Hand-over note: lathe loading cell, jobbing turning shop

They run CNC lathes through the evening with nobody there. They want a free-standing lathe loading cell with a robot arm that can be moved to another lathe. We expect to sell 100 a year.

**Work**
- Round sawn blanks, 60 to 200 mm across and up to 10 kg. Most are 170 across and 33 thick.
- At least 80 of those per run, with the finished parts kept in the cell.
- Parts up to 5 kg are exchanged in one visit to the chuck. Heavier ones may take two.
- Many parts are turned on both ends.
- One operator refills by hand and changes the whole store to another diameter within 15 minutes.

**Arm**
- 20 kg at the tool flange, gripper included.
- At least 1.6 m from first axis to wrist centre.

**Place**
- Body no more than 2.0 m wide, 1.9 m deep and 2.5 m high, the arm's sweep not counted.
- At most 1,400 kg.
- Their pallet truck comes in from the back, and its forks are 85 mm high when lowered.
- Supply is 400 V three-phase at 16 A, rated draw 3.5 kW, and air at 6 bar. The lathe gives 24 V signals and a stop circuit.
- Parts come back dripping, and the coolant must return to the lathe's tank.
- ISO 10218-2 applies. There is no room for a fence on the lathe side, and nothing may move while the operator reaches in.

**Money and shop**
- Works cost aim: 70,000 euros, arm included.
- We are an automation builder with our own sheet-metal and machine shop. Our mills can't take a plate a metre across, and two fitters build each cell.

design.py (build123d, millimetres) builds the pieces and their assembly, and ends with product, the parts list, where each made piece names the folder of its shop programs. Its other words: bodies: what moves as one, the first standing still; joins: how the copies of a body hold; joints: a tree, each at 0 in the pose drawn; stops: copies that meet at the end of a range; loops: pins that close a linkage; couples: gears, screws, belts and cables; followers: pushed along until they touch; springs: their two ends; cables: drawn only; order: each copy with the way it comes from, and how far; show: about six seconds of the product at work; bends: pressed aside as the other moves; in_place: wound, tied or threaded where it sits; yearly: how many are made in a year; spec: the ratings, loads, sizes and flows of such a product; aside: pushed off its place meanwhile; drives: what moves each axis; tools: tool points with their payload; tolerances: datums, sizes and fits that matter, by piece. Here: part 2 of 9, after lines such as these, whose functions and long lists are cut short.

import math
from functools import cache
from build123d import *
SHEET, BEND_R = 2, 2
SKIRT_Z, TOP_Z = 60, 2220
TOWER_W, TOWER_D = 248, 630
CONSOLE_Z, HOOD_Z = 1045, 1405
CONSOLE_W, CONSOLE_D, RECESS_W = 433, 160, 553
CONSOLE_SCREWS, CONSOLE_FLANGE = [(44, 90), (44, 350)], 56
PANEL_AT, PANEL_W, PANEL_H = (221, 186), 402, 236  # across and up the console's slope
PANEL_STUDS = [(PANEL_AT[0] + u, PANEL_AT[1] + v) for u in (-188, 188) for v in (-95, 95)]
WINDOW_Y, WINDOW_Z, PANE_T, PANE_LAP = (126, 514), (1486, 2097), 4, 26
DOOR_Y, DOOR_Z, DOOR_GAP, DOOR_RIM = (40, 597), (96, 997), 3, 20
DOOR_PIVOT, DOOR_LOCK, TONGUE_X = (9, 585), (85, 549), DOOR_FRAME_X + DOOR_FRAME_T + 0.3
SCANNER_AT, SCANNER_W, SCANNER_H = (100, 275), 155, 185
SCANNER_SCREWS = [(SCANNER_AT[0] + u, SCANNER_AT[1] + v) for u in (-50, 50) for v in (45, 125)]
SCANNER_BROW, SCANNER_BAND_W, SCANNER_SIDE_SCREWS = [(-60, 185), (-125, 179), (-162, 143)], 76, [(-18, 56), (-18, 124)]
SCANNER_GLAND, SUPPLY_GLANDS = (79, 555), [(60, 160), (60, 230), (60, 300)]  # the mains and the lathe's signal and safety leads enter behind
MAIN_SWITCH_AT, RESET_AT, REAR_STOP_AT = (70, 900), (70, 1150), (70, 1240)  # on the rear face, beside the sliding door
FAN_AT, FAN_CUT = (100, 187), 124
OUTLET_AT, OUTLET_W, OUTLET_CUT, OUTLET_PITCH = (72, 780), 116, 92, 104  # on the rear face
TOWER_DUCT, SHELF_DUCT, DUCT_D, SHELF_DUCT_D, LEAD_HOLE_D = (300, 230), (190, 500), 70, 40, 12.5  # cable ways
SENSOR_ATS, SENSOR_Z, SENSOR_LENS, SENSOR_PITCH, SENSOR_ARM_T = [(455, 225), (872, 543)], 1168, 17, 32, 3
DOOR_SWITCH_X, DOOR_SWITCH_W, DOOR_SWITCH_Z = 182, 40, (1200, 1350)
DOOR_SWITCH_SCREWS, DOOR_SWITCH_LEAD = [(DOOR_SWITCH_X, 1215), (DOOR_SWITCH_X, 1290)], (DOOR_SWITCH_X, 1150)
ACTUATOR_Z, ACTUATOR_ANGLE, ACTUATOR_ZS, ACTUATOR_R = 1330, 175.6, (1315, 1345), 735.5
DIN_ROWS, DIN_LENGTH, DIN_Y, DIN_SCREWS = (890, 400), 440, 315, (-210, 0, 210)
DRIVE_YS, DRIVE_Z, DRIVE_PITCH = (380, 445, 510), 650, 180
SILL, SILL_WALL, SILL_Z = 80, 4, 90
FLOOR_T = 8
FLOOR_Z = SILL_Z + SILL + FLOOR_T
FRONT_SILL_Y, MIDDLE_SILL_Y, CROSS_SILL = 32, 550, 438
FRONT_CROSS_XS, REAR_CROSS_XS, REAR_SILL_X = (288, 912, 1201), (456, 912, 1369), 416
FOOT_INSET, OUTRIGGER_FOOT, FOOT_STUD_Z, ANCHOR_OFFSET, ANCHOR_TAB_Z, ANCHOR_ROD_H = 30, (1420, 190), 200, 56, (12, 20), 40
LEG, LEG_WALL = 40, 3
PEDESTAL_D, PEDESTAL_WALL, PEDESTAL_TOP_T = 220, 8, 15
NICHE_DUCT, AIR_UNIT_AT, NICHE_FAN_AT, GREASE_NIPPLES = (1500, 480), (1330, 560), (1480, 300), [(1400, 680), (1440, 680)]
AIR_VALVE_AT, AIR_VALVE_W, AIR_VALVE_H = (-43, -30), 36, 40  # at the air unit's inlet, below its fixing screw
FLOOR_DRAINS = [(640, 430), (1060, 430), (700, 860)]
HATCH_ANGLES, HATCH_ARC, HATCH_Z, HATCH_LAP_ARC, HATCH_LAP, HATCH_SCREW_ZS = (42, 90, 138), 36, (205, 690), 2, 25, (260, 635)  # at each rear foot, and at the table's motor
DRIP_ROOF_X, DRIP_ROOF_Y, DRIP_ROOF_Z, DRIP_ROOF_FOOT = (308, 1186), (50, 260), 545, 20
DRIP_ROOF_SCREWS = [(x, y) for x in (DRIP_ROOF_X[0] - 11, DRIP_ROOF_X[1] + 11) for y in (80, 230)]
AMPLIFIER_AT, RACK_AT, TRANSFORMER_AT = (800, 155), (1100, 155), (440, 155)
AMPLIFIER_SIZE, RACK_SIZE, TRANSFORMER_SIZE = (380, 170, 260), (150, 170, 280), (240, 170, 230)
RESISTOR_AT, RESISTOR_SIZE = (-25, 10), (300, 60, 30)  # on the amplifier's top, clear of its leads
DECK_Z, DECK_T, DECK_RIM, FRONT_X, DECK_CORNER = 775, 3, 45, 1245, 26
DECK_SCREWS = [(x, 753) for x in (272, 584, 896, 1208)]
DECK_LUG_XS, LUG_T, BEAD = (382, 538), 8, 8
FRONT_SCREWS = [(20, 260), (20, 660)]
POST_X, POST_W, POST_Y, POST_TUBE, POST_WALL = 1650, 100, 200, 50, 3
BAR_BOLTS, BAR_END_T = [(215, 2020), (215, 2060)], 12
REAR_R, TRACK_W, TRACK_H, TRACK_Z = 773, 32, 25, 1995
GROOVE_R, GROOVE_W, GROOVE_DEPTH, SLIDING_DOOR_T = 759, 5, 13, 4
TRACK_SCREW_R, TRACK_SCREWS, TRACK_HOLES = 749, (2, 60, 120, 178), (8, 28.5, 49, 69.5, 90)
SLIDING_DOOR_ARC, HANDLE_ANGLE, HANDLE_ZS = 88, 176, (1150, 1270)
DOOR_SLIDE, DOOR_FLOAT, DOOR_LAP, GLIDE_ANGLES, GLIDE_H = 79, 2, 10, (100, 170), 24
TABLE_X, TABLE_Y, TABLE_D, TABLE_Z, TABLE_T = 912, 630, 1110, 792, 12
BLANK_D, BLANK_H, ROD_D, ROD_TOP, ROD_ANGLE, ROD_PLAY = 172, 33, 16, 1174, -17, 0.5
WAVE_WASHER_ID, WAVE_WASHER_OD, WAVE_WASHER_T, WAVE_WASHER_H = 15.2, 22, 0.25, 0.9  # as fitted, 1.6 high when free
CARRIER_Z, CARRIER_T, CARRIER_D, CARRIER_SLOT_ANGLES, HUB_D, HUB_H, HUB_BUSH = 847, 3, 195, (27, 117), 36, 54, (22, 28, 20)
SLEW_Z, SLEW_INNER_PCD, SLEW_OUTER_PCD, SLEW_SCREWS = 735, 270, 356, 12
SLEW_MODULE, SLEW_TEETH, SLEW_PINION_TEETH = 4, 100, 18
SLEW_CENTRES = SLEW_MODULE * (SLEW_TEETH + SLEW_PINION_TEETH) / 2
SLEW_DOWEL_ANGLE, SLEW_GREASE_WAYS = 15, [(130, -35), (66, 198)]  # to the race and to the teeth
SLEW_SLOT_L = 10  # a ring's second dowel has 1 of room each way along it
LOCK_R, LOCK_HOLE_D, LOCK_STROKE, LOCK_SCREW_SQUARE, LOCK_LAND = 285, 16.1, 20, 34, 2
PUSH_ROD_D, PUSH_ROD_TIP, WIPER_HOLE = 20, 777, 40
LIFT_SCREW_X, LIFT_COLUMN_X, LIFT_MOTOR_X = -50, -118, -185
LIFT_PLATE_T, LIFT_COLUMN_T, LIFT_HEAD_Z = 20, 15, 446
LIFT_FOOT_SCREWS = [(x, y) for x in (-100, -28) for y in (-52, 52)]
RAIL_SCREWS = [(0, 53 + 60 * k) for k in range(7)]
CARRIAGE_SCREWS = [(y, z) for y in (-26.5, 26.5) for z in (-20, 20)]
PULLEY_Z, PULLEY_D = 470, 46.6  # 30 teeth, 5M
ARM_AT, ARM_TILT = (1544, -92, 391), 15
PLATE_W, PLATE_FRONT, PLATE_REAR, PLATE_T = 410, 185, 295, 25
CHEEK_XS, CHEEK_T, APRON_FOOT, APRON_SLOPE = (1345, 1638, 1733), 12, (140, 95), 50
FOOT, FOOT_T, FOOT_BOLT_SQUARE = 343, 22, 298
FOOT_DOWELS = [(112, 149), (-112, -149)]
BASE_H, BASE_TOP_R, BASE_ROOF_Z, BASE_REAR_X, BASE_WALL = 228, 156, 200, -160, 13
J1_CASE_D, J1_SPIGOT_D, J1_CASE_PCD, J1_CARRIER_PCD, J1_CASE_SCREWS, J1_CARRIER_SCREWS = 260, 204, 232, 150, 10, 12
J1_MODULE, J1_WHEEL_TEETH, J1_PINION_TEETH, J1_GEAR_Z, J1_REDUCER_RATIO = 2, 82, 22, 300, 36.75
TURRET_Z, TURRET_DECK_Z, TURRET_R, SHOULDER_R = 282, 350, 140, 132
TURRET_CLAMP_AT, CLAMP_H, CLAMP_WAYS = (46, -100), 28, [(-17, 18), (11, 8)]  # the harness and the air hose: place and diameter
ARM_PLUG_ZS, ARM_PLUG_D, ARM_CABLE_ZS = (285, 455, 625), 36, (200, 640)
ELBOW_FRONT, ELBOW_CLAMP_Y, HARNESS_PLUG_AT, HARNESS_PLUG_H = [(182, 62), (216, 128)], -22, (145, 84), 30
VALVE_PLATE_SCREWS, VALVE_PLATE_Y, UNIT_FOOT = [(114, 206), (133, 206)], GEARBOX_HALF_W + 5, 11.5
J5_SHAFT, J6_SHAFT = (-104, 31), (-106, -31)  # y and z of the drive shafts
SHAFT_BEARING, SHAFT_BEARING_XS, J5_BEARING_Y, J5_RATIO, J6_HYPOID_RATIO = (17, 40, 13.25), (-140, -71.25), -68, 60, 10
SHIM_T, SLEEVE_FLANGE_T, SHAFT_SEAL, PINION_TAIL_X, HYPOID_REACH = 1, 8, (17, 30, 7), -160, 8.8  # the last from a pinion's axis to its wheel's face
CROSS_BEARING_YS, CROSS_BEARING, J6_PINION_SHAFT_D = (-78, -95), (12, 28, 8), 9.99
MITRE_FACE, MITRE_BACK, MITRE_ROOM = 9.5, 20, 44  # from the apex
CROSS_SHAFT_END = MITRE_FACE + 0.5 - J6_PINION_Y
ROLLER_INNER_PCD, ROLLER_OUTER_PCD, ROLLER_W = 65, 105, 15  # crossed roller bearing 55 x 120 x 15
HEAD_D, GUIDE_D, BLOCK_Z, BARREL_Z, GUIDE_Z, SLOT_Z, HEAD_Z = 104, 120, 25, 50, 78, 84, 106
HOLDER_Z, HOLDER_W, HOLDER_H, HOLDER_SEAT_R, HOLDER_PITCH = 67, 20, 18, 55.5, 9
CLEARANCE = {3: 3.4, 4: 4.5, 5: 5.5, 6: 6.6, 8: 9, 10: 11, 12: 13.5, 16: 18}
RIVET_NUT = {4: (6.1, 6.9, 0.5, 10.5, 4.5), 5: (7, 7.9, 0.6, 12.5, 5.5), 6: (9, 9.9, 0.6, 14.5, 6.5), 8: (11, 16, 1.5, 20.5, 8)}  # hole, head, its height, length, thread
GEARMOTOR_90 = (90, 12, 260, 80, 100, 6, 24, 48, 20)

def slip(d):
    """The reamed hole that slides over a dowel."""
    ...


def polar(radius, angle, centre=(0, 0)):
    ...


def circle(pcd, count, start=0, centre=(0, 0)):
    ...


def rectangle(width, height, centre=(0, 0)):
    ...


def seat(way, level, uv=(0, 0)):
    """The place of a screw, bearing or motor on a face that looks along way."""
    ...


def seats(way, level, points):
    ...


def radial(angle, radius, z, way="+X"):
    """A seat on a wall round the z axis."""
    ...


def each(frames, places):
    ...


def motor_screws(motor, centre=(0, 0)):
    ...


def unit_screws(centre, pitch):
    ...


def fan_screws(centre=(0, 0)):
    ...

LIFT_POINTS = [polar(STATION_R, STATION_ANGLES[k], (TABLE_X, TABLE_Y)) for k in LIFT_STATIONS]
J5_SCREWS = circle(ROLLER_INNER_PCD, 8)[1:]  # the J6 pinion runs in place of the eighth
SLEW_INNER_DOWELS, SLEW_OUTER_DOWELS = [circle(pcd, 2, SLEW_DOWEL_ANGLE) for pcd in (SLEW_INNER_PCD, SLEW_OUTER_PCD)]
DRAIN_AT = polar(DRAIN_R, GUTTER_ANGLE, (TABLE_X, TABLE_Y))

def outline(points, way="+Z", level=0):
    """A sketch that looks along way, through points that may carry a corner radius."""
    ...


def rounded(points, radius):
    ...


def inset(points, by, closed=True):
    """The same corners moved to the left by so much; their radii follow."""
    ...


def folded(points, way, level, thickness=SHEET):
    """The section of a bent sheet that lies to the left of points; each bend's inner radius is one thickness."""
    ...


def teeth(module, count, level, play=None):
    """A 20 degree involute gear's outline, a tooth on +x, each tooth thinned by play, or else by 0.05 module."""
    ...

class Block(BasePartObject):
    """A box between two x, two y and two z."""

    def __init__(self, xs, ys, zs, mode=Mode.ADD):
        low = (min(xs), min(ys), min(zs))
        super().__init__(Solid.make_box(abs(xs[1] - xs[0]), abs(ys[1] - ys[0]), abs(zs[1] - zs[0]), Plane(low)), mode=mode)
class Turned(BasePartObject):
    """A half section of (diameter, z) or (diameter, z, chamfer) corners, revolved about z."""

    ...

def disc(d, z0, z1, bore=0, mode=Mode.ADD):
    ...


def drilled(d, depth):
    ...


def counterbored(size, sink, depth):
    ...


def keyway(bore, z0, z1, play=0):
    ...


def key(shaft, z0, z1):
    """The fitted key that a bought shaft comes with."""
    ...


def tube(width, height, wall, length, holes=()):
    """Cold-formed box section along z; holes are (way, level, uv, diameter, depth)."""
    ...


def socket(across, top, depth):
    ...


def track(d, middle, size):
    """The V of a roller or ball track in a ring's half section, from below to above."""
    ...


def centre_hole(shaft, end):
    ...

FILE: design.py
# ---- Bought: reducers and gear sets


@cache
def reducer_case(reducer):
    """The pin ring of a cycloidal reducer; its flange seats on z = 0."""
    body, flange, thick, pcd, screw, count, carrier = reducer[:7]
    with BuildPart() as case:
        Turned((flange, thick, 1), (flange, 0, 0.5), (body - 0.03, 0), (body - 0.03, -52, 1), (carrier + 0.2, -52), *track(carrier + 0.2, -40, 4), *track(carrier + 0.2, 10, 4), (carrier + 0.2, thick))
        disc(body + 10, 0, 2.3, body + 2, Mode.SUBTRACT)
        with Locations(seats("+Z", thick, circle(pcd, count))):
            counterbored(screw, screw + 0.5, thick)
    return case.part


@cache
def reducer_carrier(reducer):
    """Its output: the two-part carrier with cranks and lobed discs, on an angular contact pair."""
    thick, (carrier, pcd, screw, count) = reducer[2], reducer[6:10]
    with BuildPart() as output:
        Turned((0, 8), (40.1, 8), (40.1, -52), (carrier - 0.03, -52), *track(carrier - 0.03, -40, 4), *track(carrier - 0.03, 10, 4), (carrier - 0.03, thick + 8, 0.8), (0, thick + 8))
        with Locations(seats("+Z", thick + 8, circle(pcd, count))):
            drilled(screw, 22)
    return output.part


@cache
def reducer_input(reducer):
    """Its input gear, a keyed sliding fit on the motor's shaft."""
    with BuildPart() as gear:
        Turned((reducer[10] + 0.02, -53, 0.5), (40, -53), (40, 7.9), (0, 7.9), (0, -24), (reducer[10] + 0.02, -24))
        keyway(reducer[10], -53, -24)
    return gear.part


@cache
def make_j1_reducer_case():
    low = BASE_H + 3
    with BuildPart() as case:
        Turned((J1_SPIGOT_D - 0.03, TURRET_Z + 6, 0.8), (J1_SPIGOT_D - 0.03, TURRET_Z), (J1_CASE_D, TURRET_Z, 1), (J1_CASE_D, low, 1), (190.2, low), *track(190.2, low + 10, 4), *track(190.2, TURRET_Z - 8, 4), (190.2, TURRET_Z + 6))
        disc(J1_SPIGOT_D + 10, TURRET_Z - 2.3, TURRET_Z, J1_SPIGOT_D + 2, Mode.SUBTRACT)
        with Locations(seats("-Z", low, circle(J1_CASE_PCD, J1_CASE_SCREWS))):
            counterbored(10, 11, TURRET_Z - low)
    return case.part


@cache
def make_j1_reducer_carrier():
    """It stands on the base, and its tube guards the harness."""
    with BuildPart() as carrier:
        Turned(
            (58, BASE_H - 6, 1), (79.97, BASE_H - 6, 0.8), (79.97, BASE_H), (190, BASE_H), *track(190, BASE_H + 13, 4), *track(190, TURRET_Z - 8, 4), (190, TURRET_Z + 6),
            (92.1, TURRET_Z + 6), (92.1, BASE_H + 24), (64, BASE_H + 24), (64, TURRET_DECK_Z - 8), (58, TURRET_DECK_Z - 8, 1),
        )
        with Locations(seats("-Z", BASE_H, circle(J1_CARRIER_PCD, J1_CARRIER_SCREWS))):
            drilled(12, 24)
    return carrier.part


@cache
def make_j1_reducer_input():
    with BuildPart() as sleeve:
        Turned((0, BASE_H + 24.1), (92, BASE_H + 24.1), (92, J1_GEAR_Z), (79.98, J1_GEAR_Z), (79.98, J1_GEAR_Z + 26), (80.01, J1_GEAR_Z + 26), (80.01, J1_GEAR_Z + 36, 0.5), (0, J1_GEAR_Z + 36))
        key(80, J1_GEAR_Z + 1, J1_GEAR_Z + 24)
        disc(66, BASE_H, TURRET_DECK_Z, mode=Mode.SUBTRACT)
    return sleeve.part


def pinion_keyseat():
    return seat("+X", 3.5, (0, PINION_TAIL_X - 10))


@cache
def hypoid_pinion(heel, toe, toe_d):
    """On its own shaft, along z as along the forearm: keyed tail, seal land, a collar between two bearings, and the toothed cone."""
    (rear, front), (d, _, wide), end = SHAFT_BEARING_XS, SHAFT_BEARING, PINION_TAIL_X - 20
    with BuildPart() as shaft:
        Turned((0, end), (12, end, 0.5), (12, PINION_TAIL_X), (d, PINION_TAIL_X, 1), (d, rear + wide), (d + 6, rear + wide), (d + 6, front), (d, front), (d, heel), (toe_d, toe), (0, toe))
        extrude(pinion_keyseat() * outline(rounded(rectangle(4, 16), 2)), 3, mode=Mode.SUBTRACT)
    return shaft.part


def make_j5_hypoid_pinion():
    return hypoid_pinion(-35, -18, 15.5)


def make_j6_hypoid_pinion():
    return hypoid_pinion(-32, -14, 13)


@cache
def make_j5_hypoid_wheel():
    """Along z as along -y. Its teeth lie between 72 and 94, outside the threads by which the wrist body draws it against the J5 bearing."""
    back, face = ROLLER_W - J5_BEARING_Y + SHIM_T, -J5_SHAFT[0] - HYPOID_REACH
    with BuildPart() as wheel:
        Turned((55, back, 0.5), (78, back), (78, back + 1), (94, back + 1), (94, face), (72, face), (72, face - 1.5), (55, face - 1.5))
        with Locations(seats("-Z", back, J5_SCREWS)):
            drilled(5, face - back)
    return wheel.part


@cache
def make_j6_hypoid_wheel():
    """On a cross shaft that runs through the middle of J5. A shim under its shoulder sets the backlash; its end stays short of the mitre gear's face with the thinnest one."""
    face, outer, end = -J6_SHAFT[0] + HYPOID_REACH, SHIM_T - CROSS_BEARING_YS[1], CROSS_SHAFT_END
    with BuildPart() as wheel:
        Turned((0, end), (12, end, 0.4), (12, outer), (15.5, outer), (15.5, face + 3), (64, face + 3), (66, face), (90, face), (90, face + 9, 1), (0, face + 9))
        Block((5, 7), (-5, 5), (end, end + MITRE_BACK - MITRE_FACE), mode=Mode.SUBTRACT)
        with Locations(seat("-Z", end)):
            centre_hole(12, 0)
    return wheel.part


@cache
def mitre_gear(bore):
    """Its cone's apex lies on z = 0; the bore has a flat."""
    with BuildPart() as gear:
        Turned((0, MITRE_FACE), (18.4, MITRE_FACE), (27, 13.8), (22, 16.3), (16.5, 16.3), (16.5, MITRE_BACK), (0, MITRE_BACK))
        with BuildSketch():
            Circle(bore / 2 + 0.01)
            with Locations((bore / 2 + 1.01, 0)):
                Rectangle(4, 10, mode=Mode.SUBTRACT)
        extrude(amount=MITRE_BACK, mode=Mode.SUBTRACT)
    return gear.part


@cache
def make_j4_lock_nut():
    with BuildPart() as lock:
        Turned((60, 0, 0.5), (65.6, 0), (80, -3), (80, -11, 0.5), (60, -11, 0.5))
        with PolarLocations(0, 4):
            Block((37, 41), (-3.5, 3.5), (-11, 0), mode=Mode.SUBTRACT)
    return lock.part


# ---- Bought: fittings of the arm


@cache
def make_core_plug():
    with BuildPart() as plug:
        Turned((ARM_PLUG_D - 5, -10), (ARM_PLUG_D, -10, 0.8), (ARM_PLUG_D, 0), (ARM_PLUG_D + 3, 0), (ARM_PLUG_D + 3, 1.5, 0.8), (0, 1.5), (0, -1), (ARM_PLUG_D - 5, -1))
    return plug.part


@cache
def make_j2_buffer():
    with BuildPart() as buffer:
        Turned((CLEARANCE[10], 0), (56, 0, 1), (56, 22, 3), (24, 22), (24, 10), (CLEARANCE[10], 10))
    return buffer.part


@cache
def make_harness_clamp():
    """Two lined halves that one screw draws together on the harness and the air hose, which run along y."""
    with BuildPart() as clamp:
        extrude(outline(rounded(rectangle(49, CLAMP_H, (-5.5, CLAMP_H / 2)), 2), "+Y", -10), 20)
        for x, d in CLAMP_WAYS:
            with Locations(seat("+Y", 10, (x, CLAMP_H / 2))):
                drilled(d + 0.2, 20)
        with Locations(seat("+Z", CLAMP_H)):
            drilled(CLEARANCE[5], CLAMP_H)
    return clamp.part


@cache
def make_harness_plug():
    """The harness ends in this row of keyed plugs: one for each of the four upper motors, and two for the tool."""
    with BuildPart() as row:
        extrude(outline(rounded(rectangle(84, 32), 3)), HARNESS_PLUG_H - 10)
        with Locations((-14, 0, HARNESS_PLUG_H - 10)), GridLocations(17, 15, 3, 2):
            Block((-7, 7), (-6, 6), (0, 10))
        with Locations((27, 0, HARNESS_PLUG_H - 10)):
            Turned((0, 0), (26, 0), (26, 10, 2), (0, 10))
        with Locations(seats("-Z", 0, circle(60, 2))):
            drilled(4, 9)
    return row.part


def unit_holes(pitch, high):
    with Locations(seats("+Z", high, unit_screws((0, 0), pitch))):
        counterbored(4, high - UNIT_FOOT, high)


@cache
def make_valve_island():
    """Two 5/2 valves with their coils, on a manifold."""
    with BuildPart() as island:
        Block((-19, 19), (-46, 46), (0, 14))
        with GridLocations(0, 28, 1, 2):
            Block((-19, 22), (-9, 9), (14, 42))
            with Locations(seat("+X", 22, (0, 30))):
                Turned((0, 0), (15, 0), (15, 16), (9, 16), (9, 26, 1), (0, 26))
        with GridLocations(0, 80, 1, 2):
            Block((-15, 15), (-5, 5), (14, 30))
        unit_holes(56, 42)
    return island.part


@cache
def make_button_box():
    """Opens and shuts each head by hand."""
    with BuildPart() as box:
        extrude(outline(rounded(rectangle(46, 116), 3)), 48)
        with GridLocations(0, 38, 1, 2):
            Turned((0, 48), (31, 48), (31, 53, 1), (26, 53), (26, 51), (24, 51), (24, 54, 1), (0, 54))
        unit_holes(100, 48)
    return box.part


@cache
def make_sensor_splitter():
    with BuildPart() as box:
        extrude(outline(rounded(rectangle(56, 150), 5)), 24)
        with Locations([(x, y - 22, 24) for x in (-13, 13) for y in (-26, 0, 26)]):
            Turned((0, 0), (15, 0), (15, 12), (13, 12), (13, 24, 2), (0, 24))
        extrude(outline(rounded(rectangle(42, 40, (0, 40)), 4), "+Z", 24), 22)
        unit_holes(132, 46)
    return box.part


@cache
def make_check_valve():
    """Keeps a head's grip if the air fails."""
    with BuildPart() as valve:
        Block((-9, 9), (-17, 17), (0, 46))
        with Locations(seat("+Z", 46)):
            counterbored(4, 32, 46)
    return valve.part


@cache
def make_push_in_fitting():
    with BuildPart() as fitting:
        Turned((1.6, -3), (3, -3), (3, 0), (8, 0), (8, 12), (9, 12), (9, 15), (4, 15), (4, 3), (1.6, 3))
    return fitting.part


@cache
def make_jaw_switch():
    """Reads the piston's magnet through the barrel's wall."""
    with BuildPart() as switch:
        Turned((0, -6), (5, -6, 0.5), (5, 0), (8, 0), (8, 3), (5, 3), (5, 12, 0.5), (0, 12))
    return switch.part


@cache
def make_sensor_holder():
    """One sits under each jaw, with a bore for a proximity switch."""
    with BuildPart() as holder:
        extrude(outline(rounded(rectangle(12, HOLDER_W, (GUIDE_D / 2 - 6, 0)), 1), "+Z", HOLDER_Z - HOLDER_H / 2), HOLDER_H)
        disc(HEAD_D, BARREL_Z, GUIDE_Z, mode=Mode.SUBTRACT)
        with Locations(holder_seats(GUIDE_D / 2)):
            counterbored(3, GUIDE_D / 2 - HOLDER_SEAT_R, 12)
        with Locations(seat("+Z", GUIDE_Z, (HOLDER_SEAT_R, 6.8))):
            drilled(4, GUIDE_Z - BARREL_Z)
    return holder.part


# ---- Bought: table and lifts


@cache
def make_slewing_inner_ring():
    with BuildPart() as race:
        Turned((236, 37, 1), (236, 0, 1), (312, 0), *track(312, 22, 7), (312, 37))
        with Locations(seats("+Z", 37, circle(SLEW_INNER_PCD, SLEW_SCREWS))):
            counterbored(10, 11, 37)
        with Locations(seats("-Z", 0, SLEW_INNER_DOWELS)):
            drilled(8, 12)
    return race.part


@cache
def make_slewing_outer_ring():
    top = TABLE_Z - TABLE_T - SLEW_Z
    with BuildPart() as race:
        extrude(teeth(SLEW_MODULE, SLEW_TEETH, 7), 26)
        disc(382, 33, top)
        Turned((0, 7), (312.3, 7), *track(312.3, 22, 7), (312.3, top), (0, top), mode=Mode.SUBTRACT)
        with Locations(seats("+Z", top, circle(SLEW_OUTER_PCD, SLEW_SCREWS))):
            drilled(10, 22)
        with Locations(seats("+Z", top, SLEW_OUTER_DOWELS)):
            drilled(8, 12)
    return race.part


@cache
def make_lock_cylinder():
    with BuildPart() as body:
        extrude(outline(rounded(rectangle(46, 46), 4), "-Z", 0), 50)
        disc(32, -44, -8, mode=Mode.SUBTRACT)
        disc(16.05, -8, 0, mode=Mode.SUBTRACT)
        with Locations(seats("+Z", 0, rectangle(LOCK_SCREW_SQUARE, LOCK_SCREW_SQUARE))):
            drilled(CLEARANCE[5], 50)
    return body.part


@cache
def make_lock_pin():
    """The cylinder's piston and rod, which can't turn. Its hardened taper nose is relieved to a diamond, so that it bears only along the table's rim; drawn out, in the table."""
    tip = TABLE_Z - 2 - SLEW_Z + PEDESTAL_TOP_T
    with BuildPart() as pin:
        Turned((0, -22), (31.95, -22), (31.95, -8), (16, -8), (16, tip - 6), (13, tip), (0, tip))
        for side in (1, -1):
            extrude(outline([(7.94, LOCK_LAND / 2 * side), (0, 7 * side), (-7.94, LOCK_LAND / 2 * side), (-9, 9 * side), (9, 9 * side)], "-Z", tip), TABLE_T, mode=Mode.SUBTRACT)
    return pin.part


@cache
def make_ball_screw():
    head = LIFT_HEAD_Z
    with BuildPart() as screw:
        Turned((0, 8), (20.01, 8, 0.5), (20.01, LIFT_PLATE_T), (25, LIFT_PLATE_T), (25, head), (20.01, head), (20.01, PULLEY_Z, 0.5), (16, PULLEY_Z), (16, PULLEY_Z + 24, 0.5), (0, PULLEY_Z + 24))
        key(16, PULLEY_Z + 2, PULLEY_Z + 22)
        centre_hole(16, PULLEY_Z + 24)
    return screw.part


@cache
def make_ball_nut():
    with BuildPart() as ball_nut:
        Turned((25, -12), (62, -12), (62, 0), (39.98, 0), (39.98, 56, 0.5), (25, 56))
        with Locations(seats("+Z", 0, circle(51, 4, 45))):
            drilled(CLEARANCE[6], 12)
    return ball_nut.part


RAIL_SECTION = [(10, 0), (10, 6), (7.3, 8.5), (7.3, 11.5), (10, 14), (10, 17.5)]


@cache
def make_lift_rail():
    with BuildPart() as rail:
        extrude(outline([(h, y) for y, h in RAIL_SECTION] + [(h, -y) for y, h in RAIL_SECTION[::-1]], "+Z", 24), LIFT_HEAD_Z - 28)
        with Locations(seats("+X", 17.5, RAIL_SCREWS)):
            counterbored(5, 8.5, 17.5)
    return rail.part


@cache
def make_rail_block():
    with BuildPart() as block:
        Block((4.6, 30), (-22, 22), (-38.75, 38.75))
        Block((20, 30), (-31.5, 31.5), (-26, 26))
        extrude(outline(inset([(h, y) for y, h in RAIL_SECTION] + [(h, -y) for y, h in RAIL_SECTION[::-1]], 0.03), "+Z", -40), 80, mode=Mode.SUBTRACT)
        with Locations(seats("+X", 30, CARRIAGE_SCREWS)):
            drilled(6, 10)
    return block.part


@cache
def make_lift_pulley():
    with BuildPart() as pulley:
        Turned((16.02, 0, 0.4), (54, 0), (54, 1.5), (PULLEY_D, 1.5), (PULLEY_D, 22.5), (54, 22.5), (54, 25), (16.02, 25, 0.4))
        keyway(16, 0, 25)
    return pulley.part


@cache
def make_lift_belt():
    with BuildPart() as belt:
        with BuildSketch():
            SlotCenterToCenter(LIFT_SCREW_X - LIFT_MOTOR_X, PULLEY_D + 4)
            SlotCenterToCenter(LIFT_SCREW_X - LIFT_MOTOR_X, PULLEY_D, mode=Mode.SUBTRACT)
        extrude(amount=20)
    return belt.part


@cache
def make_rod_bush():
    with BuildPart() as bush:
        Turned((PUSH_ROD_D + 0.06, -20), (26.02, -20, 0.5), (26.02, 0), (32, 0), (32, 3), (PUSH_ROD_D + 0.06, 3, 0.5))
    return bush.part


@cache
def make_hub_bush():
    bore, across, length = HUB_BUSH
    with BuildPart() as bush:
        Turned((bore, 0, 1), (across, 0, 1), (across, length, 0.5), (bore, length, 0.5))
    return bush.part


@cache
def make_wave_washer():
    wave = (WAVE_WASHER_H - WAVE_WASHER_T) / 2
    rims = [Edge.make_spline([(*polar(d / 2, a), wave + wave * math.cos(math.radians(3 * a))) for a in range(0, 360, 10)], periodic=True) for d in (WAVE_WASHER_ID, WAVE_WASHER_OD)]
    with BuildPart() as washer:
        extrude(Face.make_surface_from_curves(*rims), WAVE_WASHER_T, dir=(0, 0, 1))
    return washer.part


@cache
def blank_stack(count):
    """Sawn blanks with broken edges, one on another."""
    side = [p for k in range(count) for p in ((BLANK_D - 1.6, k * BLANK_H), (BLANK_D, k * BLANK_H + 0.8), (BLANK_D, (k + 1) * BLANK_H - 0.8))]
    with BuildPart() as stack:
        Turned((0, 0), *side, (BLANK_D - 1.6, count * BLANK_H), (0, count * BLANK_H))
    return stack.part


@cache
def make_levelling_foot():
    """Two nuts, turned by a spanner from the side, hold its tab on an anchor rod."""
    low, high = ANCHOR_TAB_Z
    with BuildPart() as foot:
        Turned((0, 0), (80, 0), (80, 8), (30, 20), (24, 20), (24, 32), (16, 32), (16, FOOT_STUD_Z, 1), (0, FOOT_STUD_Z))
        extrude(outline([(-20, 0), (20, 0), (20, ANCHOR_OFFSET + 20, 19), (-20, ANCHOR_OFFSET + 20, 19)], "+Z", low), high - low)
        with Locations(seat("+Z", high, (0, ANCHOR_OFFSET))):
            drilled(CLEARANCE[12], high - low)
    return foot.part


# ---- Bought: fittings of the tower and cabinet


def scanner_side_seats():
    return [place for way, side in (("-X", -1), ("+X", 1)) for place in seats(way, side * (SCANNER_W / 2 - 6), SCANNER_SIDE_SCREWS)]


def over_scanner_brow(drop):
    top = SCANNER_H + 1
    return [*[(y, z - drop) for y, z in SCANNER_BROW], (SCANNER_BROW[-1][0], top), (SCANNER_BROW[0][0], top)]


@cache
def make_scanner_housing():
    """Its back lies on y = 0 and its foot on z = 0; the optics look out under a hood with a raised band and a sunk display."""
    half, display = SCANNER_W / 2, SCANNER_BAND_W / 2 - 2
    _, (y0, z0), (y1, z1) = SCANNER_BROW
    slope = Pos(0, y0, z0) * Rot(math.degrees(math.atan2(z0 - z1, y0 - y1)), 0, 0)
    with BuildPart() as housing:
        extrude(outline([(-half, 0), (-half, -160, half), (half, -160, half), (half, 0)]), SCANNER_H)
        extrude(outline(over_scanner_brow(0), "+X", -half), SCANNER_W, mode=Mode.SUBTRACT)
        extrude(outline([(-170, 10), (-56, 10, 12), (-56, 104, 12), (-170, 104)], "+X", -half), SCANNER_W, mode=Mode.SUBTRACT)
        Block((-52, 52), (-36, 0), (SCANNER_H - 26, SCANNER_H), mode=Mode.SUBTRACT)
        for way, side in (("-X", -1), ("+X", 1)):
            extrude(outline(over_scanner_brow(1.5), way, side * SCANNER_BAND_W / 2), half, mode=Mode.SUBTRACT)
            extrude(outline([(0, 48), (-30, 48, 8), (-30, 132, 8), (0, 132)], way, side * (half - 6)), 6, mode=Mode.SUBTRACT)
        extrude(slope * outline([(-display, -6, 2), (-display, -32, 8), (0, -46, 70), (display, -32, 8), (display, -6, 2)]), -1.5, mode=Mode.SUBTRACT)
        with Locations(seats("+Y", 0, [(x - SCANNER_AT[0], z - SCANNER_AT[1]) for x, z in SCANNER_SCREWS])):
            drilled(6, 12)
        with Locations(scanner_side_seats()):
            drilled(6, 22)
    return housing.part


@cache
def make_scanner_window():
    with BuildPart() as window:
        with Locations((0, -86, 0)):
            Turned((0, 10), (138, 10), (138, 28, 3), (96, 34), (124, 84), (142, 88), (142, 104), (0, 104))
        extrude(outline([(-170, 10), (-56, 10, 12), (-56, 104, 12), (-170, 104)], "+X", -80), 160, mode=Mode.INTERSECT)
        with Locations([Pos(0, -86, 0) * radial(angle, radius, z) for angle in (170, 245, 295, 10) for radius, z in ((69, 18), (71, 96))]):  # the sunk heads of the optics cover's screws
            disc(8, -2, 1, 6, Mode.SUBTRACT)
            drilled(2.6, 2)
    return window.part


@cache
def make_scanner_plug():
    with BuildPart() as plug:
        Block((-52, 52), (-36, 0), (SCANNER_H - 26, SCANNER_H - 2))
        with Locations((-18, -20, SCANNER_H - 2)):
            Turned((0, 0), (22, 0), (22, 18), (16, 24), (0, 24))
    return plug.part


@cache
def make_filter_fan():
    with BuildPart() as fan:
        extrude(outline(rounded(rectangle(152, 148), 6)), 6)
        Block((-61, 61), (-61, 61), (-50, 0))
        disc(112, -50, -6, 44, Mode.SUBTRACT)
        with GridLocations(0, 11, 1, 10):
            Block((-54, 54), (-3, 3), (-8, 6), mode=Mode.SUBTRACT)
        with Locations(seats("+Z", 6, fan_screws())):
            counterbored(4, 3, 6)
    return fan.part


@cache
def make_outlet_filter():
    half = OUTLET_CUT / 2 - 1
    with BuildPart() as outlet:
        extrude(outline(rounded(rectangle(OUTLET_W, OUTLET_W), 6)), 6)
        Block((-half, half), (-half, half), (-18, 0))
        with GridLocations(0, 11, 1, 7):
            Block((5 - half, half - 5), (-3, 3), (-18, 6), mode=Mode.SUBTRACT)
        with Locations(seats("+Z", 6, rectangle(OUTLET_PITCH, OUTLET_PITCH))):
            counterbored(4, 3, 6)
    return outlet.part


@cache
def make_touch_panel():
    with BuildPart() as panel:
        extrude(outline(rounded(rectangle(PANEL_W, PANEL_H), 5)), 6)
        Block((-171.5, 171.5), (-96.5, 96.5), (5, 6), mode=Mode.SUBTRACT)
        Block((-175, 175), (-104, 104), (-50, 0))
        with Locations(seats("-Z", 0, [(u - PANEL_AT[0], v - PANEL_AT[1]) for u, v in PANEL_STUDS])):
            disc(5, 0, 10)
    return panel.part


@cache
def make_touch_glass():
    with BuildPart() as glass:
        Block((-170, 170), (-95, 95), (5, 5.8))
    return glass.part


@cache
def make_stop_head():
    with BuildPart() as head:
        Turned((0, 11), (22, 11), (22, 20), (38, 20, 1), (38, 32), (32, 38), (0, 39))
    return head.part


@cache
def make_main_switch_handle():
    """A padlock through its grip holds it off."""
    with BuildPart() as handle:
        Turned((0, -14), (22, -14, 0.5), (22, 0), (66, 0), (66, 14, 2), (0, 14))
        extrude(outline(rounded(rectangle(14, 60), 5), "+Z", 14), 20)
        with Locations(seat("+X", 7, (18, 24))):
            drilled(8.5, 14)
    return handle.part


@cache
def make_main_switch():
    with BuildPart() as switch:
        extrude(outline(rounded(rectangle(50, 60), 3)), 48)
        with Locations(seat("-Z", 0)):
            drilled(22, 14)
    return switch.part


@cache
def make_din_rail():  # EN 60715, 35 x 7.5
    with BuildPart() as rail:
        half = [(13.5, 0), (13.5, 6.5), (17.5, 6.5), (17.5, 7.5), (12.5, 7.5), (12.5, 1)]
        extrude(outline(half + [(-y, z) for y, z in half[::-1]], "+X", -DIN_LENGTH / 2), DIN_LENGTH)
        with Locations(seats("+Z", 1, [(x, 0) for x in DIN_SCREWS])):
            drilled(CLEARANCE[5], 1)
    return rail.part


@cache
def din_device(wide, high, deep):
    """Switchgear that snaps over the lips of a 35 mm rail, with terminals on both shoulders."""
    latch = [(15.5, 7.5), (15.5, 28), (17.5, 28), (17.5, 6.5), (17.1, 6.5), (17.5, 4), (19, 4), (19, 28), (21, 28), (21, 4)]
    half = [*latch, (high / 2, 4), (high / 2, 0.7 * deep), (high / 4, 0.7 * deep), (high / 4, deep)]
    with BuildPart() as device:
        extrude(outline(half + [(-y, z) for y, z in half[::-1]], "+X", -wide / 2), wide)
        with Locations((0, 0, 0.7 * deep)), GridLocations(11, 0.75 * high, max(2, int(wide // 14)), 2):
            drilled(6.5, 6)
    return device.part


@cache
def make_servo_drive():
    with BuildPart() as drive:
        Block((-27, 27), (-95, 95), (0, 3))
        Block((-27, 27), (-82, 82), (3, 150))
        with GridLocations(8, 0, 6, 1):
            Block((-2, 2), (-82, 82), (6, 40), mode=Mode.SUBTRACT)
        with GridLocations(0, 45, 1, 3):
            Block((-10, 10), (-16, 16), (150, 162))
        with Locations(seats("+Z", 3, unit_screws((0, 0), DRIVE_PITCH))):
            drilled(CLEARANCE[5], 3)
    return drive.part


def module_screws(size, centre=(0, 0)):
    return rectangle(size[0] - 30, size[1] + 24, centre)


@cache
def controller_module(size, slots):
    """A case of the arm's controller on a foot plate, with cooling slots or card fronts along its face."""
    wide, deep, high = size
    with BuildPart() as module:
        Block((-wide / 2, wide / 2), (-deep / 2 - 22, deep / 2 + 22), (0, 3))
        Block((-wide / 2, wide / 2), (-deep / 2, deep / 2), (3, high))
        with GridLocations(wide / (slots + 1), 0, slots, 1):
            Block((-4, 4), (-deep / 2, 30 - deep / 2), (25, high - 25), mode=Mode.SUBTRACT)
        with Locations(seats("+Z", 3, module_screws(size))):
            drilled(CLEARANCE[6], 3)
    return module.part

@cache
def make_arm_amplifier():
    """Its regenerative resistor lies on top, in an aluminium case."""
    wide, deep, high = RESISTOR_SIZE
    with BuildPart() as amplifier:
        add(controller_module(AMPLIFIER_SIZE, 18))
        with Locations((*RESISTOR_AT, AMPLIFIER_SIZE[2])):
            Block((-wide / 2, wide / 2), (-deep / 2, deep / 2), (0, high))
    return amplifier.part


@cache
def make_air_unit():
    """A shut-off valve at its inlet vents the cell; a padlock through its knob holds it off."""
    with BuildPart() as unit:
        Block((-40, 40), (-25, 25), (0, 3))
        Block((-25, 25), (-25, 25), (3, 56))
        with Locations(seat("+Y", 0, (0, 31))):
            Turned((0, -110), (30, -110, 6), (42, -25), (34, -25), (34, 70, 3), (0, 70))
        x, y = AIR_VALVE_AT
        Block((x - AIR_VALVE_W / 2, x + AIR_VALVE_W / 2), (y - AIR_VALVE_H / 2, y + AIR_VALVE_H / 2), (14, 48))
        with Locations(seat("+Z", 48, AIR_VALVE_AT)):
            Turned((0, 0), (28, 0), (28, 18, 2), (0, 18))
        with Locations(seat("+Y", y + 14, (x, 57))):
            drilled(7, 28)
        with Locations(seats("+Z", 3, [(-33, 0), (33, 0)])):
            drilled(CLEARANCE[4], 3)
    return unit.part


@cache
def make_stack_sensor():
    """Its beam leaves along +x, 5 above a full stack at rest."""
    with BuildPart() as sensor:
        extrude(outline(rounded(rectangle(32, 46), 3)), 15)
        unit_holes(SENSOR_PITCH, 15)
        with Locations(seat("+X", 16, (SENSOR_LENS, 7.5))):
            drilled(5, 1)
    return sensor.part


@cache
def make_door_switch():
    """A sprung bolt in its head holds the actuator's tongue, until its solenoid draws it back. It is screwed on from inside the tower."""
    half, back, slot = DOOR_SWITCH_W / 2, TOWER_D, TABLE_X - ACTUATOR_R + 0.5
    with BuildPart() as switch:
        extrude(outline(rounded(rectangle(DOOR_SWITCH_W, DOOR_SWITCH_W, (DOOR_SWITCH_X, back + half)), 2), "+Z", DOOR_SWITCH_Z[0]), DOOR_SWITCH_Z[1] - DOOR_SWITCH_Z[0])
        Block((slot - 3, slot + 3), (back + 5, back + DOOR_SWITCH_W), (ACTUATOR_Z - 12, ACTUATOR_Z + 12), mode=Mode.SUBTRACT)
        with Locations(seats("-Y", back, DOOR_SWITCH_SCREWS)):
            drilled(5, 12)
    return switch.part


def actuator_seats(radius):
    return [radial(ACTUATOR_ANGLE, radius, z) for z in ACTUATOR_ZS]


@cache
def make_door_switch_actuator():
    """Screwed inside the sliding door's closing edge, about the table's axis."""
    inside = GROOVE_R - SLIDING_DOOR_T / 2
    with BuildPart() as actuator:
        shell(inside, 24, (ACTUATOR_Z - 25, ACTUATOR_Z + 25), ACTUATOR_ANGLE - 0.6, 1.2)
        shell(ACTUATOR_R + 1.5, 3, (ACTUATOR_Z - 10, ACTUATOR_Z + 10), ACTUATOR_ANGLE, 3.7)
        with Locations(radial(ACTUATOR_ANGLE + 2.9, ACTUATOR_R + 2, ACTUATOR_Z)):
            drilled(9, 4)
        with Locations(actuator_seats(inside)):
            drilled(5, 12)
    return actuator.part


@cache
def make_door_handle():
    with BuildPart() as handle:
        half = (HANDLE_ZS[1] - HANDLE_ZS[0]) / 2
        extrude(outline([(half + 7, 0), (half + 7, 34, 12), (-half - 7, 34, 12), (-half - 7, 0), (7 - half, 0), (7 - half, 24, 4), (half - 7, 24, 4), (half - 7, 0)], "+X", -6), 12)
        with Locations(seats("-Z", 0, unit_screws((0, 0), 2 * half))):
            drilled(5, 14)
    return handle.part


@cache
def make_door_glide():
    with BuildPart() as glide:
        extrude(outline(rounded(rectangle(20, GLIDE_H), 2)), 8)
        with Locations(seat("-Z", 0)):
            drilled(5, 8)
    return glide.part


@cache
def make_door_buffer():
    """Stands in the lower groove, and stops the open door before its handle meets the screen."""
    with BuildPart() as buffer:
        shell(GROOVE_R + GROOVE_W / 2 - 0.05, GROOVE_W - 0.1, (DECK_Z + TRACK_H - GROOVE_DEPTH, DECK_Z + TRACK_H), 178 - SLIDING_DOOR_ARC - DOOR_SLIDE, 2)
    return buffer.part


@cache
def make_hinge_screw():
    with BuildPart() as screw:
        Turned((0, -10), (5, -10, 0.5), (5, -5.2), (5.96, -5.2), (5.96, 0), (9, 0), (9, 4, 0.5), (0, 4))
        socket(3, 4, 2.5)
    return screw.part


@cache
def make_lock_insert():
    """It turns a quarter in its barrel; the tongue is screwed on its square end."""
    with BuildPart() as insert:
        disc(14, -TONGUE_X, 3)
        Block((-4, 4), (-4, 4), (-TONGUE_X - 2.9, -TONGUE_X))
        Block((-1, 1), (-6, 6), (0, 3), mode=Mode.SUBTRACT)
        with Locations(seat("-Z", -TONGUE_X - 2.9)):
            drilled(5, 12)
    return insert.part


@cache
def make_lock_tongue():
    with BuildPart() as tongue:
        extrude(outline(rounded(rectangle(48, 18, (15, 0)), 5), "-Z", -TONGUE_X), 3)
        Block((-4.03, 4.03), (-4.03, 4.03), (-TONGUE_X - 3, -TONGUE_X), mode=Mode.SUBTRACT)
    return tongue.part


# ---- Frame: welded box section under a floor plate

MIDDLE_Z, REAR_Y = SILL_Z + SILL / 2, TOWER_D
NICHE_X = FRONT_X - 2 * SHEET
FOOT_POINTS = [(x, FRONT_SILL_Y + SILL + FOOT_INSET) for x in FRONT_CROSS_XS[::2]] + [(x, REAR_Y + CROSS_SILL - FOOT_INSET) for x in REAR_CROSS_XS[::2]] + [OUTRIGGER_FOOT]
OUTRIGGER_SILL = CHEEK_XS[1] - CHEEK_XS[0] - CHEEK_T
FEET = [Pos(x, y, 0) for x, y in FOOT_POINTS]
ANCHORS = each(FEET, [Pos(0, ANCHOR_OFFSET, 0)])
RAIL_Z = DECK_Z - DECK_T - LEG / 2
LEG_XS, LEG_Y = (TOWER_W + SHEET + RIVET_NUT[6][2] + LEG / 2, NICHE_X - LEG / 2), DECK_T + RIVET_NUT[6][2] + LEG / 2
AIR_UNIT_SCREWS = [(AIR_UNIT_AT[0] + u, AIR_UNIT_AT[1]) for u in (-33, 33)]
DIN_RAIL_SCREWS = [(DIN_Y + y, z) for z in DIN_ROWS for y in DIN_SCREWS]
DRIVE_SCREWS = [p for y in DRIVE_YS for p in unit_screws((y, DRIVE_Z), DRIVE_PITCH)]
DECK_TABS = [polar(TRACK_SCREW_R, angle, (TABLE_X, TABLE_Y)) for angle in TRACK_SCREWS]
DECK_LUGS = [Pos(x, LEG_Y + LEG / 2, DECK_Z - DECK_T - LUG_T) for x in DECK_LUG_XS]
DECK_TOP_SCREWS = [(x, LEG_Y + LEG / 2 + DECK_TABS[0][1] - TABLE_Y) for x in DECK_LUG_XS]
HATCH_R = REAR_R + RIVET_NUT[6][2] + SHEET
HATCH_SCREWS = [(side * (HATCH_ARC + HATCH_LAP_ARC) / 2, z) for side in (-1, 1) for z in HATCH_SCREW_ZS]


def make_long_sill():
    return tube(SILL, SILL, SILL_WALL, NICHE_X - TOWER_W)


def make_middle_sill():
    return tube(SILL, SILL, SILL_WALL, POST_X - TOWER_W)


def make_cross_sill():
    return tube(SILL, SILL, SILL_WALL, CROSS_SILL, (("+Y", SILL / 2, (0, FOOT_INSET), CLEARANCE[16], SILL),))


def make_outrigger_sill():
    return tube(SILL, SILL, SILL_WALL, OUTRIGGER_SILL, (("-Y", -SILL / 2, (0, OUTRIGGER_FOOT[0] - CHEEK_XS[0] - CHEEK_T), CLEARANCE[16], SILL),))


def rear_half(radius):
    """The half circle behind the table, as a sketch's two square corners."""
    return [(TABLE_X + radius, TABLE_Y), (TABLE_X + radius, TABLE_Y + radius, radius), (TABLE_X - radius, TABLE_Y + radius, radius), (TABLE_X - radius, TABLE_Y)]


@cache
def make_floor_plate():
    left = TOWER_W + SHEET
    with BuildPart() as plate:
        front = [(left, REAR_Y), (left, 4), (NICHE_X + SHEET, 4), (NICHE_X + SHEET, MIDDLE_SILL_Y), (POST_X, MIDDLE_SILL_Y), (POST_X, REAR_Y)]
        extrude(outline(front + rear_half(REAR_R), "-Z", FLOOR_Z), FLOOR_T)
        for x, y in LIFT_POINTS:
            with Locations(seats("+Z", FLOOR_Z, [(x + u, y + v) for u, v in LIFT_FOOT_SCREWS])):
                drilled(6, FLOOR_T)
        for size, centre in ((AMPLIFIER_SIZE, AMPLIFIER_AT), (RACK_SIZE, RACK_AT), (TRANSFORMER_SIZE, TRANSFORMER_AT)):
            with Locations(seats("+Z", FLOOR_Z, module_screws(size, centre))):
                drilled(6, FLOOR_T)
        with Locations(seats("+Z", FLOOR_Z, FOOT_POINTS[:4])):
            drilled(CLEARANCE[16], FLOOR_T)
        with Locations(seats("+Z", FLOOR_Z, DRIP_ROOF_SCREWS)):
            drilled(6, FLOOR_T)
        with Locations(seats("+Z", FLOOR_Z, [(TABLE_X + 70, TABLE_Y + 40), *FLOOR_DRAINS])):  # the pedestal's vent, and the drains
            drilled(20, FLOOR_T)
        with Locations(seat("+Z", FLOOR_Z, DRAIN_AT)):  # the drain hose's way
            drilled(30, FLOOR_T)
    return plate.part


@cache
def make_pedestal():
    with BuildPart() as pipe:
        disc(PEDESTAL_D, 0, SLEW_Z - PEDESTAL_TOP_T - FLOOR_Z, PEDESTAL_D - 2 * PEDESTAL_WALL)
    return pipe.part


def dowel_slot(dowels):
    """A slewing ring's first dowel stands in a reamed hole, and its second in this slot, which points at the first."""
    with BuildSketch(mode=Mode.PRIVATE) as slot:
        with Locations(dowels[1]):
            SlotOverall(SLEW_SLOT_L, slip(8), rotation=SLEW_DOWEL_ANGLE)
    return slot.sketch


@cache
def pedestal_top_blank():
    corners = [(45, -LOCK_R - 35, 20), (190, 0, 170), (62, SLEW_CENTRES + 62, 20), (-62, SLEW_CENTRES + 62, 20), (-190, 0, 170), (-45, -LOCK_R - 35, 20)]
    with BuildPart() as plate:
        extrude(outline(corners, "-Z", 0), PEDESTAL_TOP_T)
        holes = [([(0, 0)], 120), ([(0, SLEW_CENTRES)], GEARMOTOR_90[3] + 0.25), ([(0, -LOCK_R)], LOCK_HOLE_D), (circle(SLEW_INNER_PCD, SLEW_SCREWS), 10)]
        holes += [(motor_screws(GEARMOTOR_90, (0, SLEW_CENTRES)), 6), (rectangle(LOCK_SCREW_SQUARE, LOCK_SCREW_SQUARE, (0, -LOCK_R)), 5)]
        holes += [(SLEW_INNER_DOWELS[:1], slip(8)), (SLEW_GREASE_WAYS, 9)]
        for points, d in holes:
            with Locations(seats("+Z", 0, points)):
                drilled(d, PEDESTAL_TOP_T)
    return plate.part


@cache
def make_pedestal_top():
    """Carries the slewing ring, the table's motor behind it and the lock cylinder in front."""
    with BuildPart() as plate:
        add(pedestal_top_blank())
        extrude(dowel_slot(SLEW_INNER_DOWELS), -PEDESTAL_TOP_T, mode=Mode.SUBTRACT)
    return plate.part


def make_leg():
    """The front panel's rivet nuts go into either side."""
    return tube(LEG, LEG, LEG_WALL, RAIL_Z - LEG / 2 - FLOOR_Z, tuple(("+X", LEG / 2, (y - LEG_Y, z - FLOOR_Z), RIVET_NUT[6][0], LEG) for y, z in FRONT_SCREWS))


def make_front_rail():
    left = LEG_XS[0] - LEG / 2
    return tube(LEG, LEG, LEG_WALL, NICHE_X - left, tuple(("-X", -LEG / 2, (z - RAIL_Z, x - left), RIVET_NUT[6][0], LEG_WALL) for x, z in DECK_SCREWS))


def make_side_rail():
    """Carries the deck's edge along the tower."""
    return tube(LEG, LEG, LEG_WALL, TOWER_D - SHEET - LEG_Y - LEG / 2)


@cache
def make_niche_wall():
    with BuildPart() as wall:
        extrude(folded([(POST_X, MIDDLE_SILL_Y + SHEET), (NICHE_X, MIDDLE_SILL_Y + SHEET), (NICHE_X, 2 * DECK_T)], "+Z", FLOOR_Z), DECK_Z - DECK_T - FLOOR_Z)
        with Locations(seats("+X", NICHE_X + SHEET, FRONT_SCREWS)):
            drilled(RIVET_NUT[6][1] + 1.1, SHEET)
        for points, d in (([NICHE_DUCT], DUCT_D), (AIR_UNIT_SCREWS + fan_screws(NICHE_FAN_AT), RIVET_NUT[4][0]), (GREASE_NIPPLES, 10.5)):
            with Locations(seats("-Y", MIDDLE_SILL_Y, points)):
                drilled(d, SHEET)
        extrude(outline(rounded(rectangle(FAN_CUT, FAN_CUT, NICHE_FAN_AT), 1), "+Y", MIDDLE_SILL_Y), SHEET, mode=Mode.SUBTRACT)
    return wall.part


@cache
def make_drip_roof():
    """Keeps what drips past the deck off transformer, amplifier and controller; its feet are notched for the levelling nuts."""
    (left, right), (front, rear) = DRIP_ROOF_X, DRIP_ROOF_Y
    foot = FLOOR_Z + SHEET
    with BuildPart() as roof:
        extrude(folded([(right + DRIP_ROOF_FOOT, foot), (right, foot), (right, DRIP_ROOF_Z), (left, DRIP_ROOF_Z), (left, foot), (left - DRIP_ROOF_FOOT, foot)], "+Y", front), rear - front)
        Block((left - DRIP_ROOF_FOOT, right + DRIP_ROOF_FOOT), (FOOT_POINTS[0][1] - 25, FOOT_POINTS[0][1] + 25), (FLOOR_Z, FLOOR_Z + 30), mode=Mode.SUBTRACT)
        with Locations(seats("+Z", foot, DRIP_ROOF_SCREWS)):
            drilled(CLEARANCE[6], SHEET)
    return roof.part


def shell(radius, thickness, zs, start, arc, mode=Mode.ADD):
    """A rolled sheet about z, radius its outside."""
    section = outline([(radius - thickness, zs[0]), (radius, zs[0]), (radius, zs[1]), (radius - thickness, zs[1])], "+Y", 0)
    revolve(section.rotate(Axis.Z, start), Axis.Z, arc, mode=mode)


def hatch_seats(radius):
    return [radial(angle + aside, radius, z) for angle in HATCH_ANGLES for aside, z in HATCH_SCREWS]


@cache
def make_rear_skirt():
    with BuildPart() as skirt:
        shell(REAR_R, SHEET, (FLOOR_Z, DECK_Z - DECK_T), 0, 180)
        for angle in HATCH_ANGLES:
            shell(REAR_R + 1, SHEET + 2, HATCH_Z, angle - HATCH_ARC / 2, HATCH_ARC, Mode.SUBTRACT)
        with Locations(hatch_seats(REAR_R + 1)):
            drilled(RIVET_NUT[6][0], SHEET + 2)
    return skirt.part


@cache
def make_hatch():
    with BuildPart() as hatch:
        shell(HATCH_R, SHEET, (HATCH_Z[0] - HATCH_LAP, HATCH_Z[1] + HATCH_LAP), -HATCH_ARC / 2 - HATCH_LAP_ARC, HATCH_ARC + 2 * HATCH_LAP_ARC)
        with Locations([radial(aside, HATCH_R + 1, z) for aside, z in HATCH_SCREWS]):
            drilled(7, SHEET + 2)
    return hatch.part


@cache
def make_deck_tab():
    """Welded inside the skirt; one screw holds deck and door track."""
    rim = REAR_R - SHEET
    with BuildPart() as tab:
        with BuildSketch(Plane.XY.offset(-8)):
            with Locations((rim - 15, 0)):
                Rectangle(50, 30)
            Circle(rim, mode=Mode.INTERSECT)
        extrude(amount=8)
        with Locations(seat("+Z", 0, (TRACK_SCREW_R, 0))):
            drilled(6, 8)
    return tab.part


# ---- Outrigger


def under_plate(y):
    """The height of the arm plate's underside."""
    slope = math.radians(ARM_TILT)
    return ARM_AT[2] + (y - ARM_AT[1]) * math.tan(slope) - PLATE_T / math.cos(slope)


def apron_top():
    rise, fall = math.tan(math.radians(ARM_TILT)), math.tan(math.radians(APRON_SLOPE))
    y = APRON_FOOT[0] - (under_plate(APRON_FOOT[0]) - APRON_FOOT[1]) / (rise + fall)
    return y, under_plate(y)


@cache
def make_arm_plate():
    half = PLATE_W / 2
    with BuildPart() as plate:
        corners = [(-PLATE_REAR, -half), (PLATE_FRONT - 22, -half), (PLATE_FRONT, 22 - half), (PLATE_FRONT, half - 22), (PLATE_FRONT - 22, half), (-PLATE_REAR, half)]
        extrude(outline(corners, "-Z", 0), PLATE_T)
        with Locations(seats("+Z", 0, rectangle(FOOT_BOLT_SQUARE, FOOT_BOLT_SQUARE))):
            drilled(16, PLATE_T)
        with Locations(seats("+Z", 0, FOOT_DOWELS)):
            drilled(12, PLATE_T)
    return plate.part


@cache
def make_long_cheek():
    """In y and z; it runs back to the middle sill, and has a window for the cables."""
    y = POST_Y - 4
    with BuildPart() as cheek:
        extrude(outline([apron_top(), APRON_FOOT, (MIDDLE_SILL_Y, APRON_FOOT[1]), (MIDDLE_SILL_Y, SILL_Z + SILL), (y + 60, under_plate(y), 30), (y, under_plate(y))], "+X", 0), CHEEK_T)
        extrude(outline([(-8, 352, 8), (140, 180, 12), (230, 180, 12), (196, 400, 12)], "+X", 0), CHEEK_T, mode=Mode.SUBTRACT)
    return cheek.part


@cache
def make_short_cheek():
    with BuildPart() as cheek:
        extrude(outline([apron_top(), APRON_FOOT, (POST_Y, APRON_FOOT[1]), (POST_Y, under_plate(POST_Y))], "+X", 0), CHEEK_T)
    return cheek.part


@cache
def make_apron():
    """Along x from the first cheek, and up the slope along y."""
    with BuildPart() as apron:
        Block((0, CHEEK_XS[2] + CHEEK_T - CHEEK_XS[0]), (0, math.dist(apron_top(), APRON_FOOT) - 2), (0, 3))
    return apron.part


# ---- Tower


def tower_wrap(z0, z1):
    extrude(folded([(TOWER_W, TOWER_D), (0, TOWER_D), (0, 0), (TOWER_W, 0)], "+Z", z0), z1 - z0)


@cache
def make_tower_cabinet():
    with BuildPart() as cabinet:
        tower_wrap(SKIRT_Z, CONSOLE_Z)
        Block((0, SHEET), DOOR_Y, DOOR_Z, mode=Mode.SUBTRACT)
        for points, d in ((SCANNER_SCREWS, CLEARANCE[6]), (fan_screws(FAN_AT), RIVET_NUT[4][0]), ([SCANNER_GLAND], 16.5)):
            with Locations(seats("-Y", 0, points)):
                drilled(d, SHEET)
        extrude(outline(rounded(rectangle(FAN_CUT, FAN_CUT, FAN_AT), 1), "+Y", 0), SHEET, mode=Mode.SUBTRACT)
        for points, d in ((SUPPLY_GLANDS, 25.5), ([MAIN_SWITCH_AT], 22.3), (rectangle(OUTLET_PITCH, OUTLET_PITCH, OUTLET_AT), RIVET_NUT[4][0])):
            with Locations(seats("+Y", TOWER_D, points)):
                drilled(d, SHEET)
        extrude(outline(rounded(rectangle(OUTLET_CUT, OUTLET_CUT, OUTLET_AT), 1), "-Y", TOWER_D), SHEET, mode=Mode.SUBTRACT)
    return cabinet.part


@cache
def make_tower_hood():
    with BuildPart() as hood:
        tower_wrap(CONSOLE_Z, TOP_Z - SHEET)
        Block((0, CONSOLE_D), (0, RECESS_W), (CONSOLE_Z, HOOD_Z), mode=Mode.SUBTRACT)
        Block((0, SHEET), WINDOW_Y, WINDOW_Z, mode=Mode.SUBTRACT)
        for points, d in ((BAR_BOLTS, CLEARANCE[8]), (DOOR_SWITCH_SCREWS, CLEARANCE[5]), ([DOOR_SWITCH_LEAD], LEAD_HOLE_D), ([RESET_AT, REAR_STOP_AT], 22.3)):
            with Locations(seats("+Y", TOWER_D, points)):
                drilled(d, SHEET)
    return hood.part


@cache
def make_tower_roof():
    with BuildPart() as roof:
        extrude(outline([(0, 0, 2 * SHEET), (TOWER_W, 0), (TOWER_W, TOWER_D), (0, TOWER_D, 2 * SHEET)]), SHEET)
    return roof.part


@cache
def make_tower_shelf():
    """The cabinet's floor and top, and the ceiling of the console's recess."""
    inner, far = TOWER_W - SHEET, TOWER_D - SHEET
    with BuildPart() as shelf:
        extrude(outline([(SHEET, SHEET, BEND_R), (inner, SHEET), (inner, far), (SHEET, far, BEND_R)]), SHEET)
        for points, d in (([SHELF_DUCT], SHELF_DUCT_D), (CONSOLE_SCREWS, CLEARANCE[5])):
            with Locations(seats("+Z", SHEET, points)):
                drilled(d, SHEET)
    return shelf.part
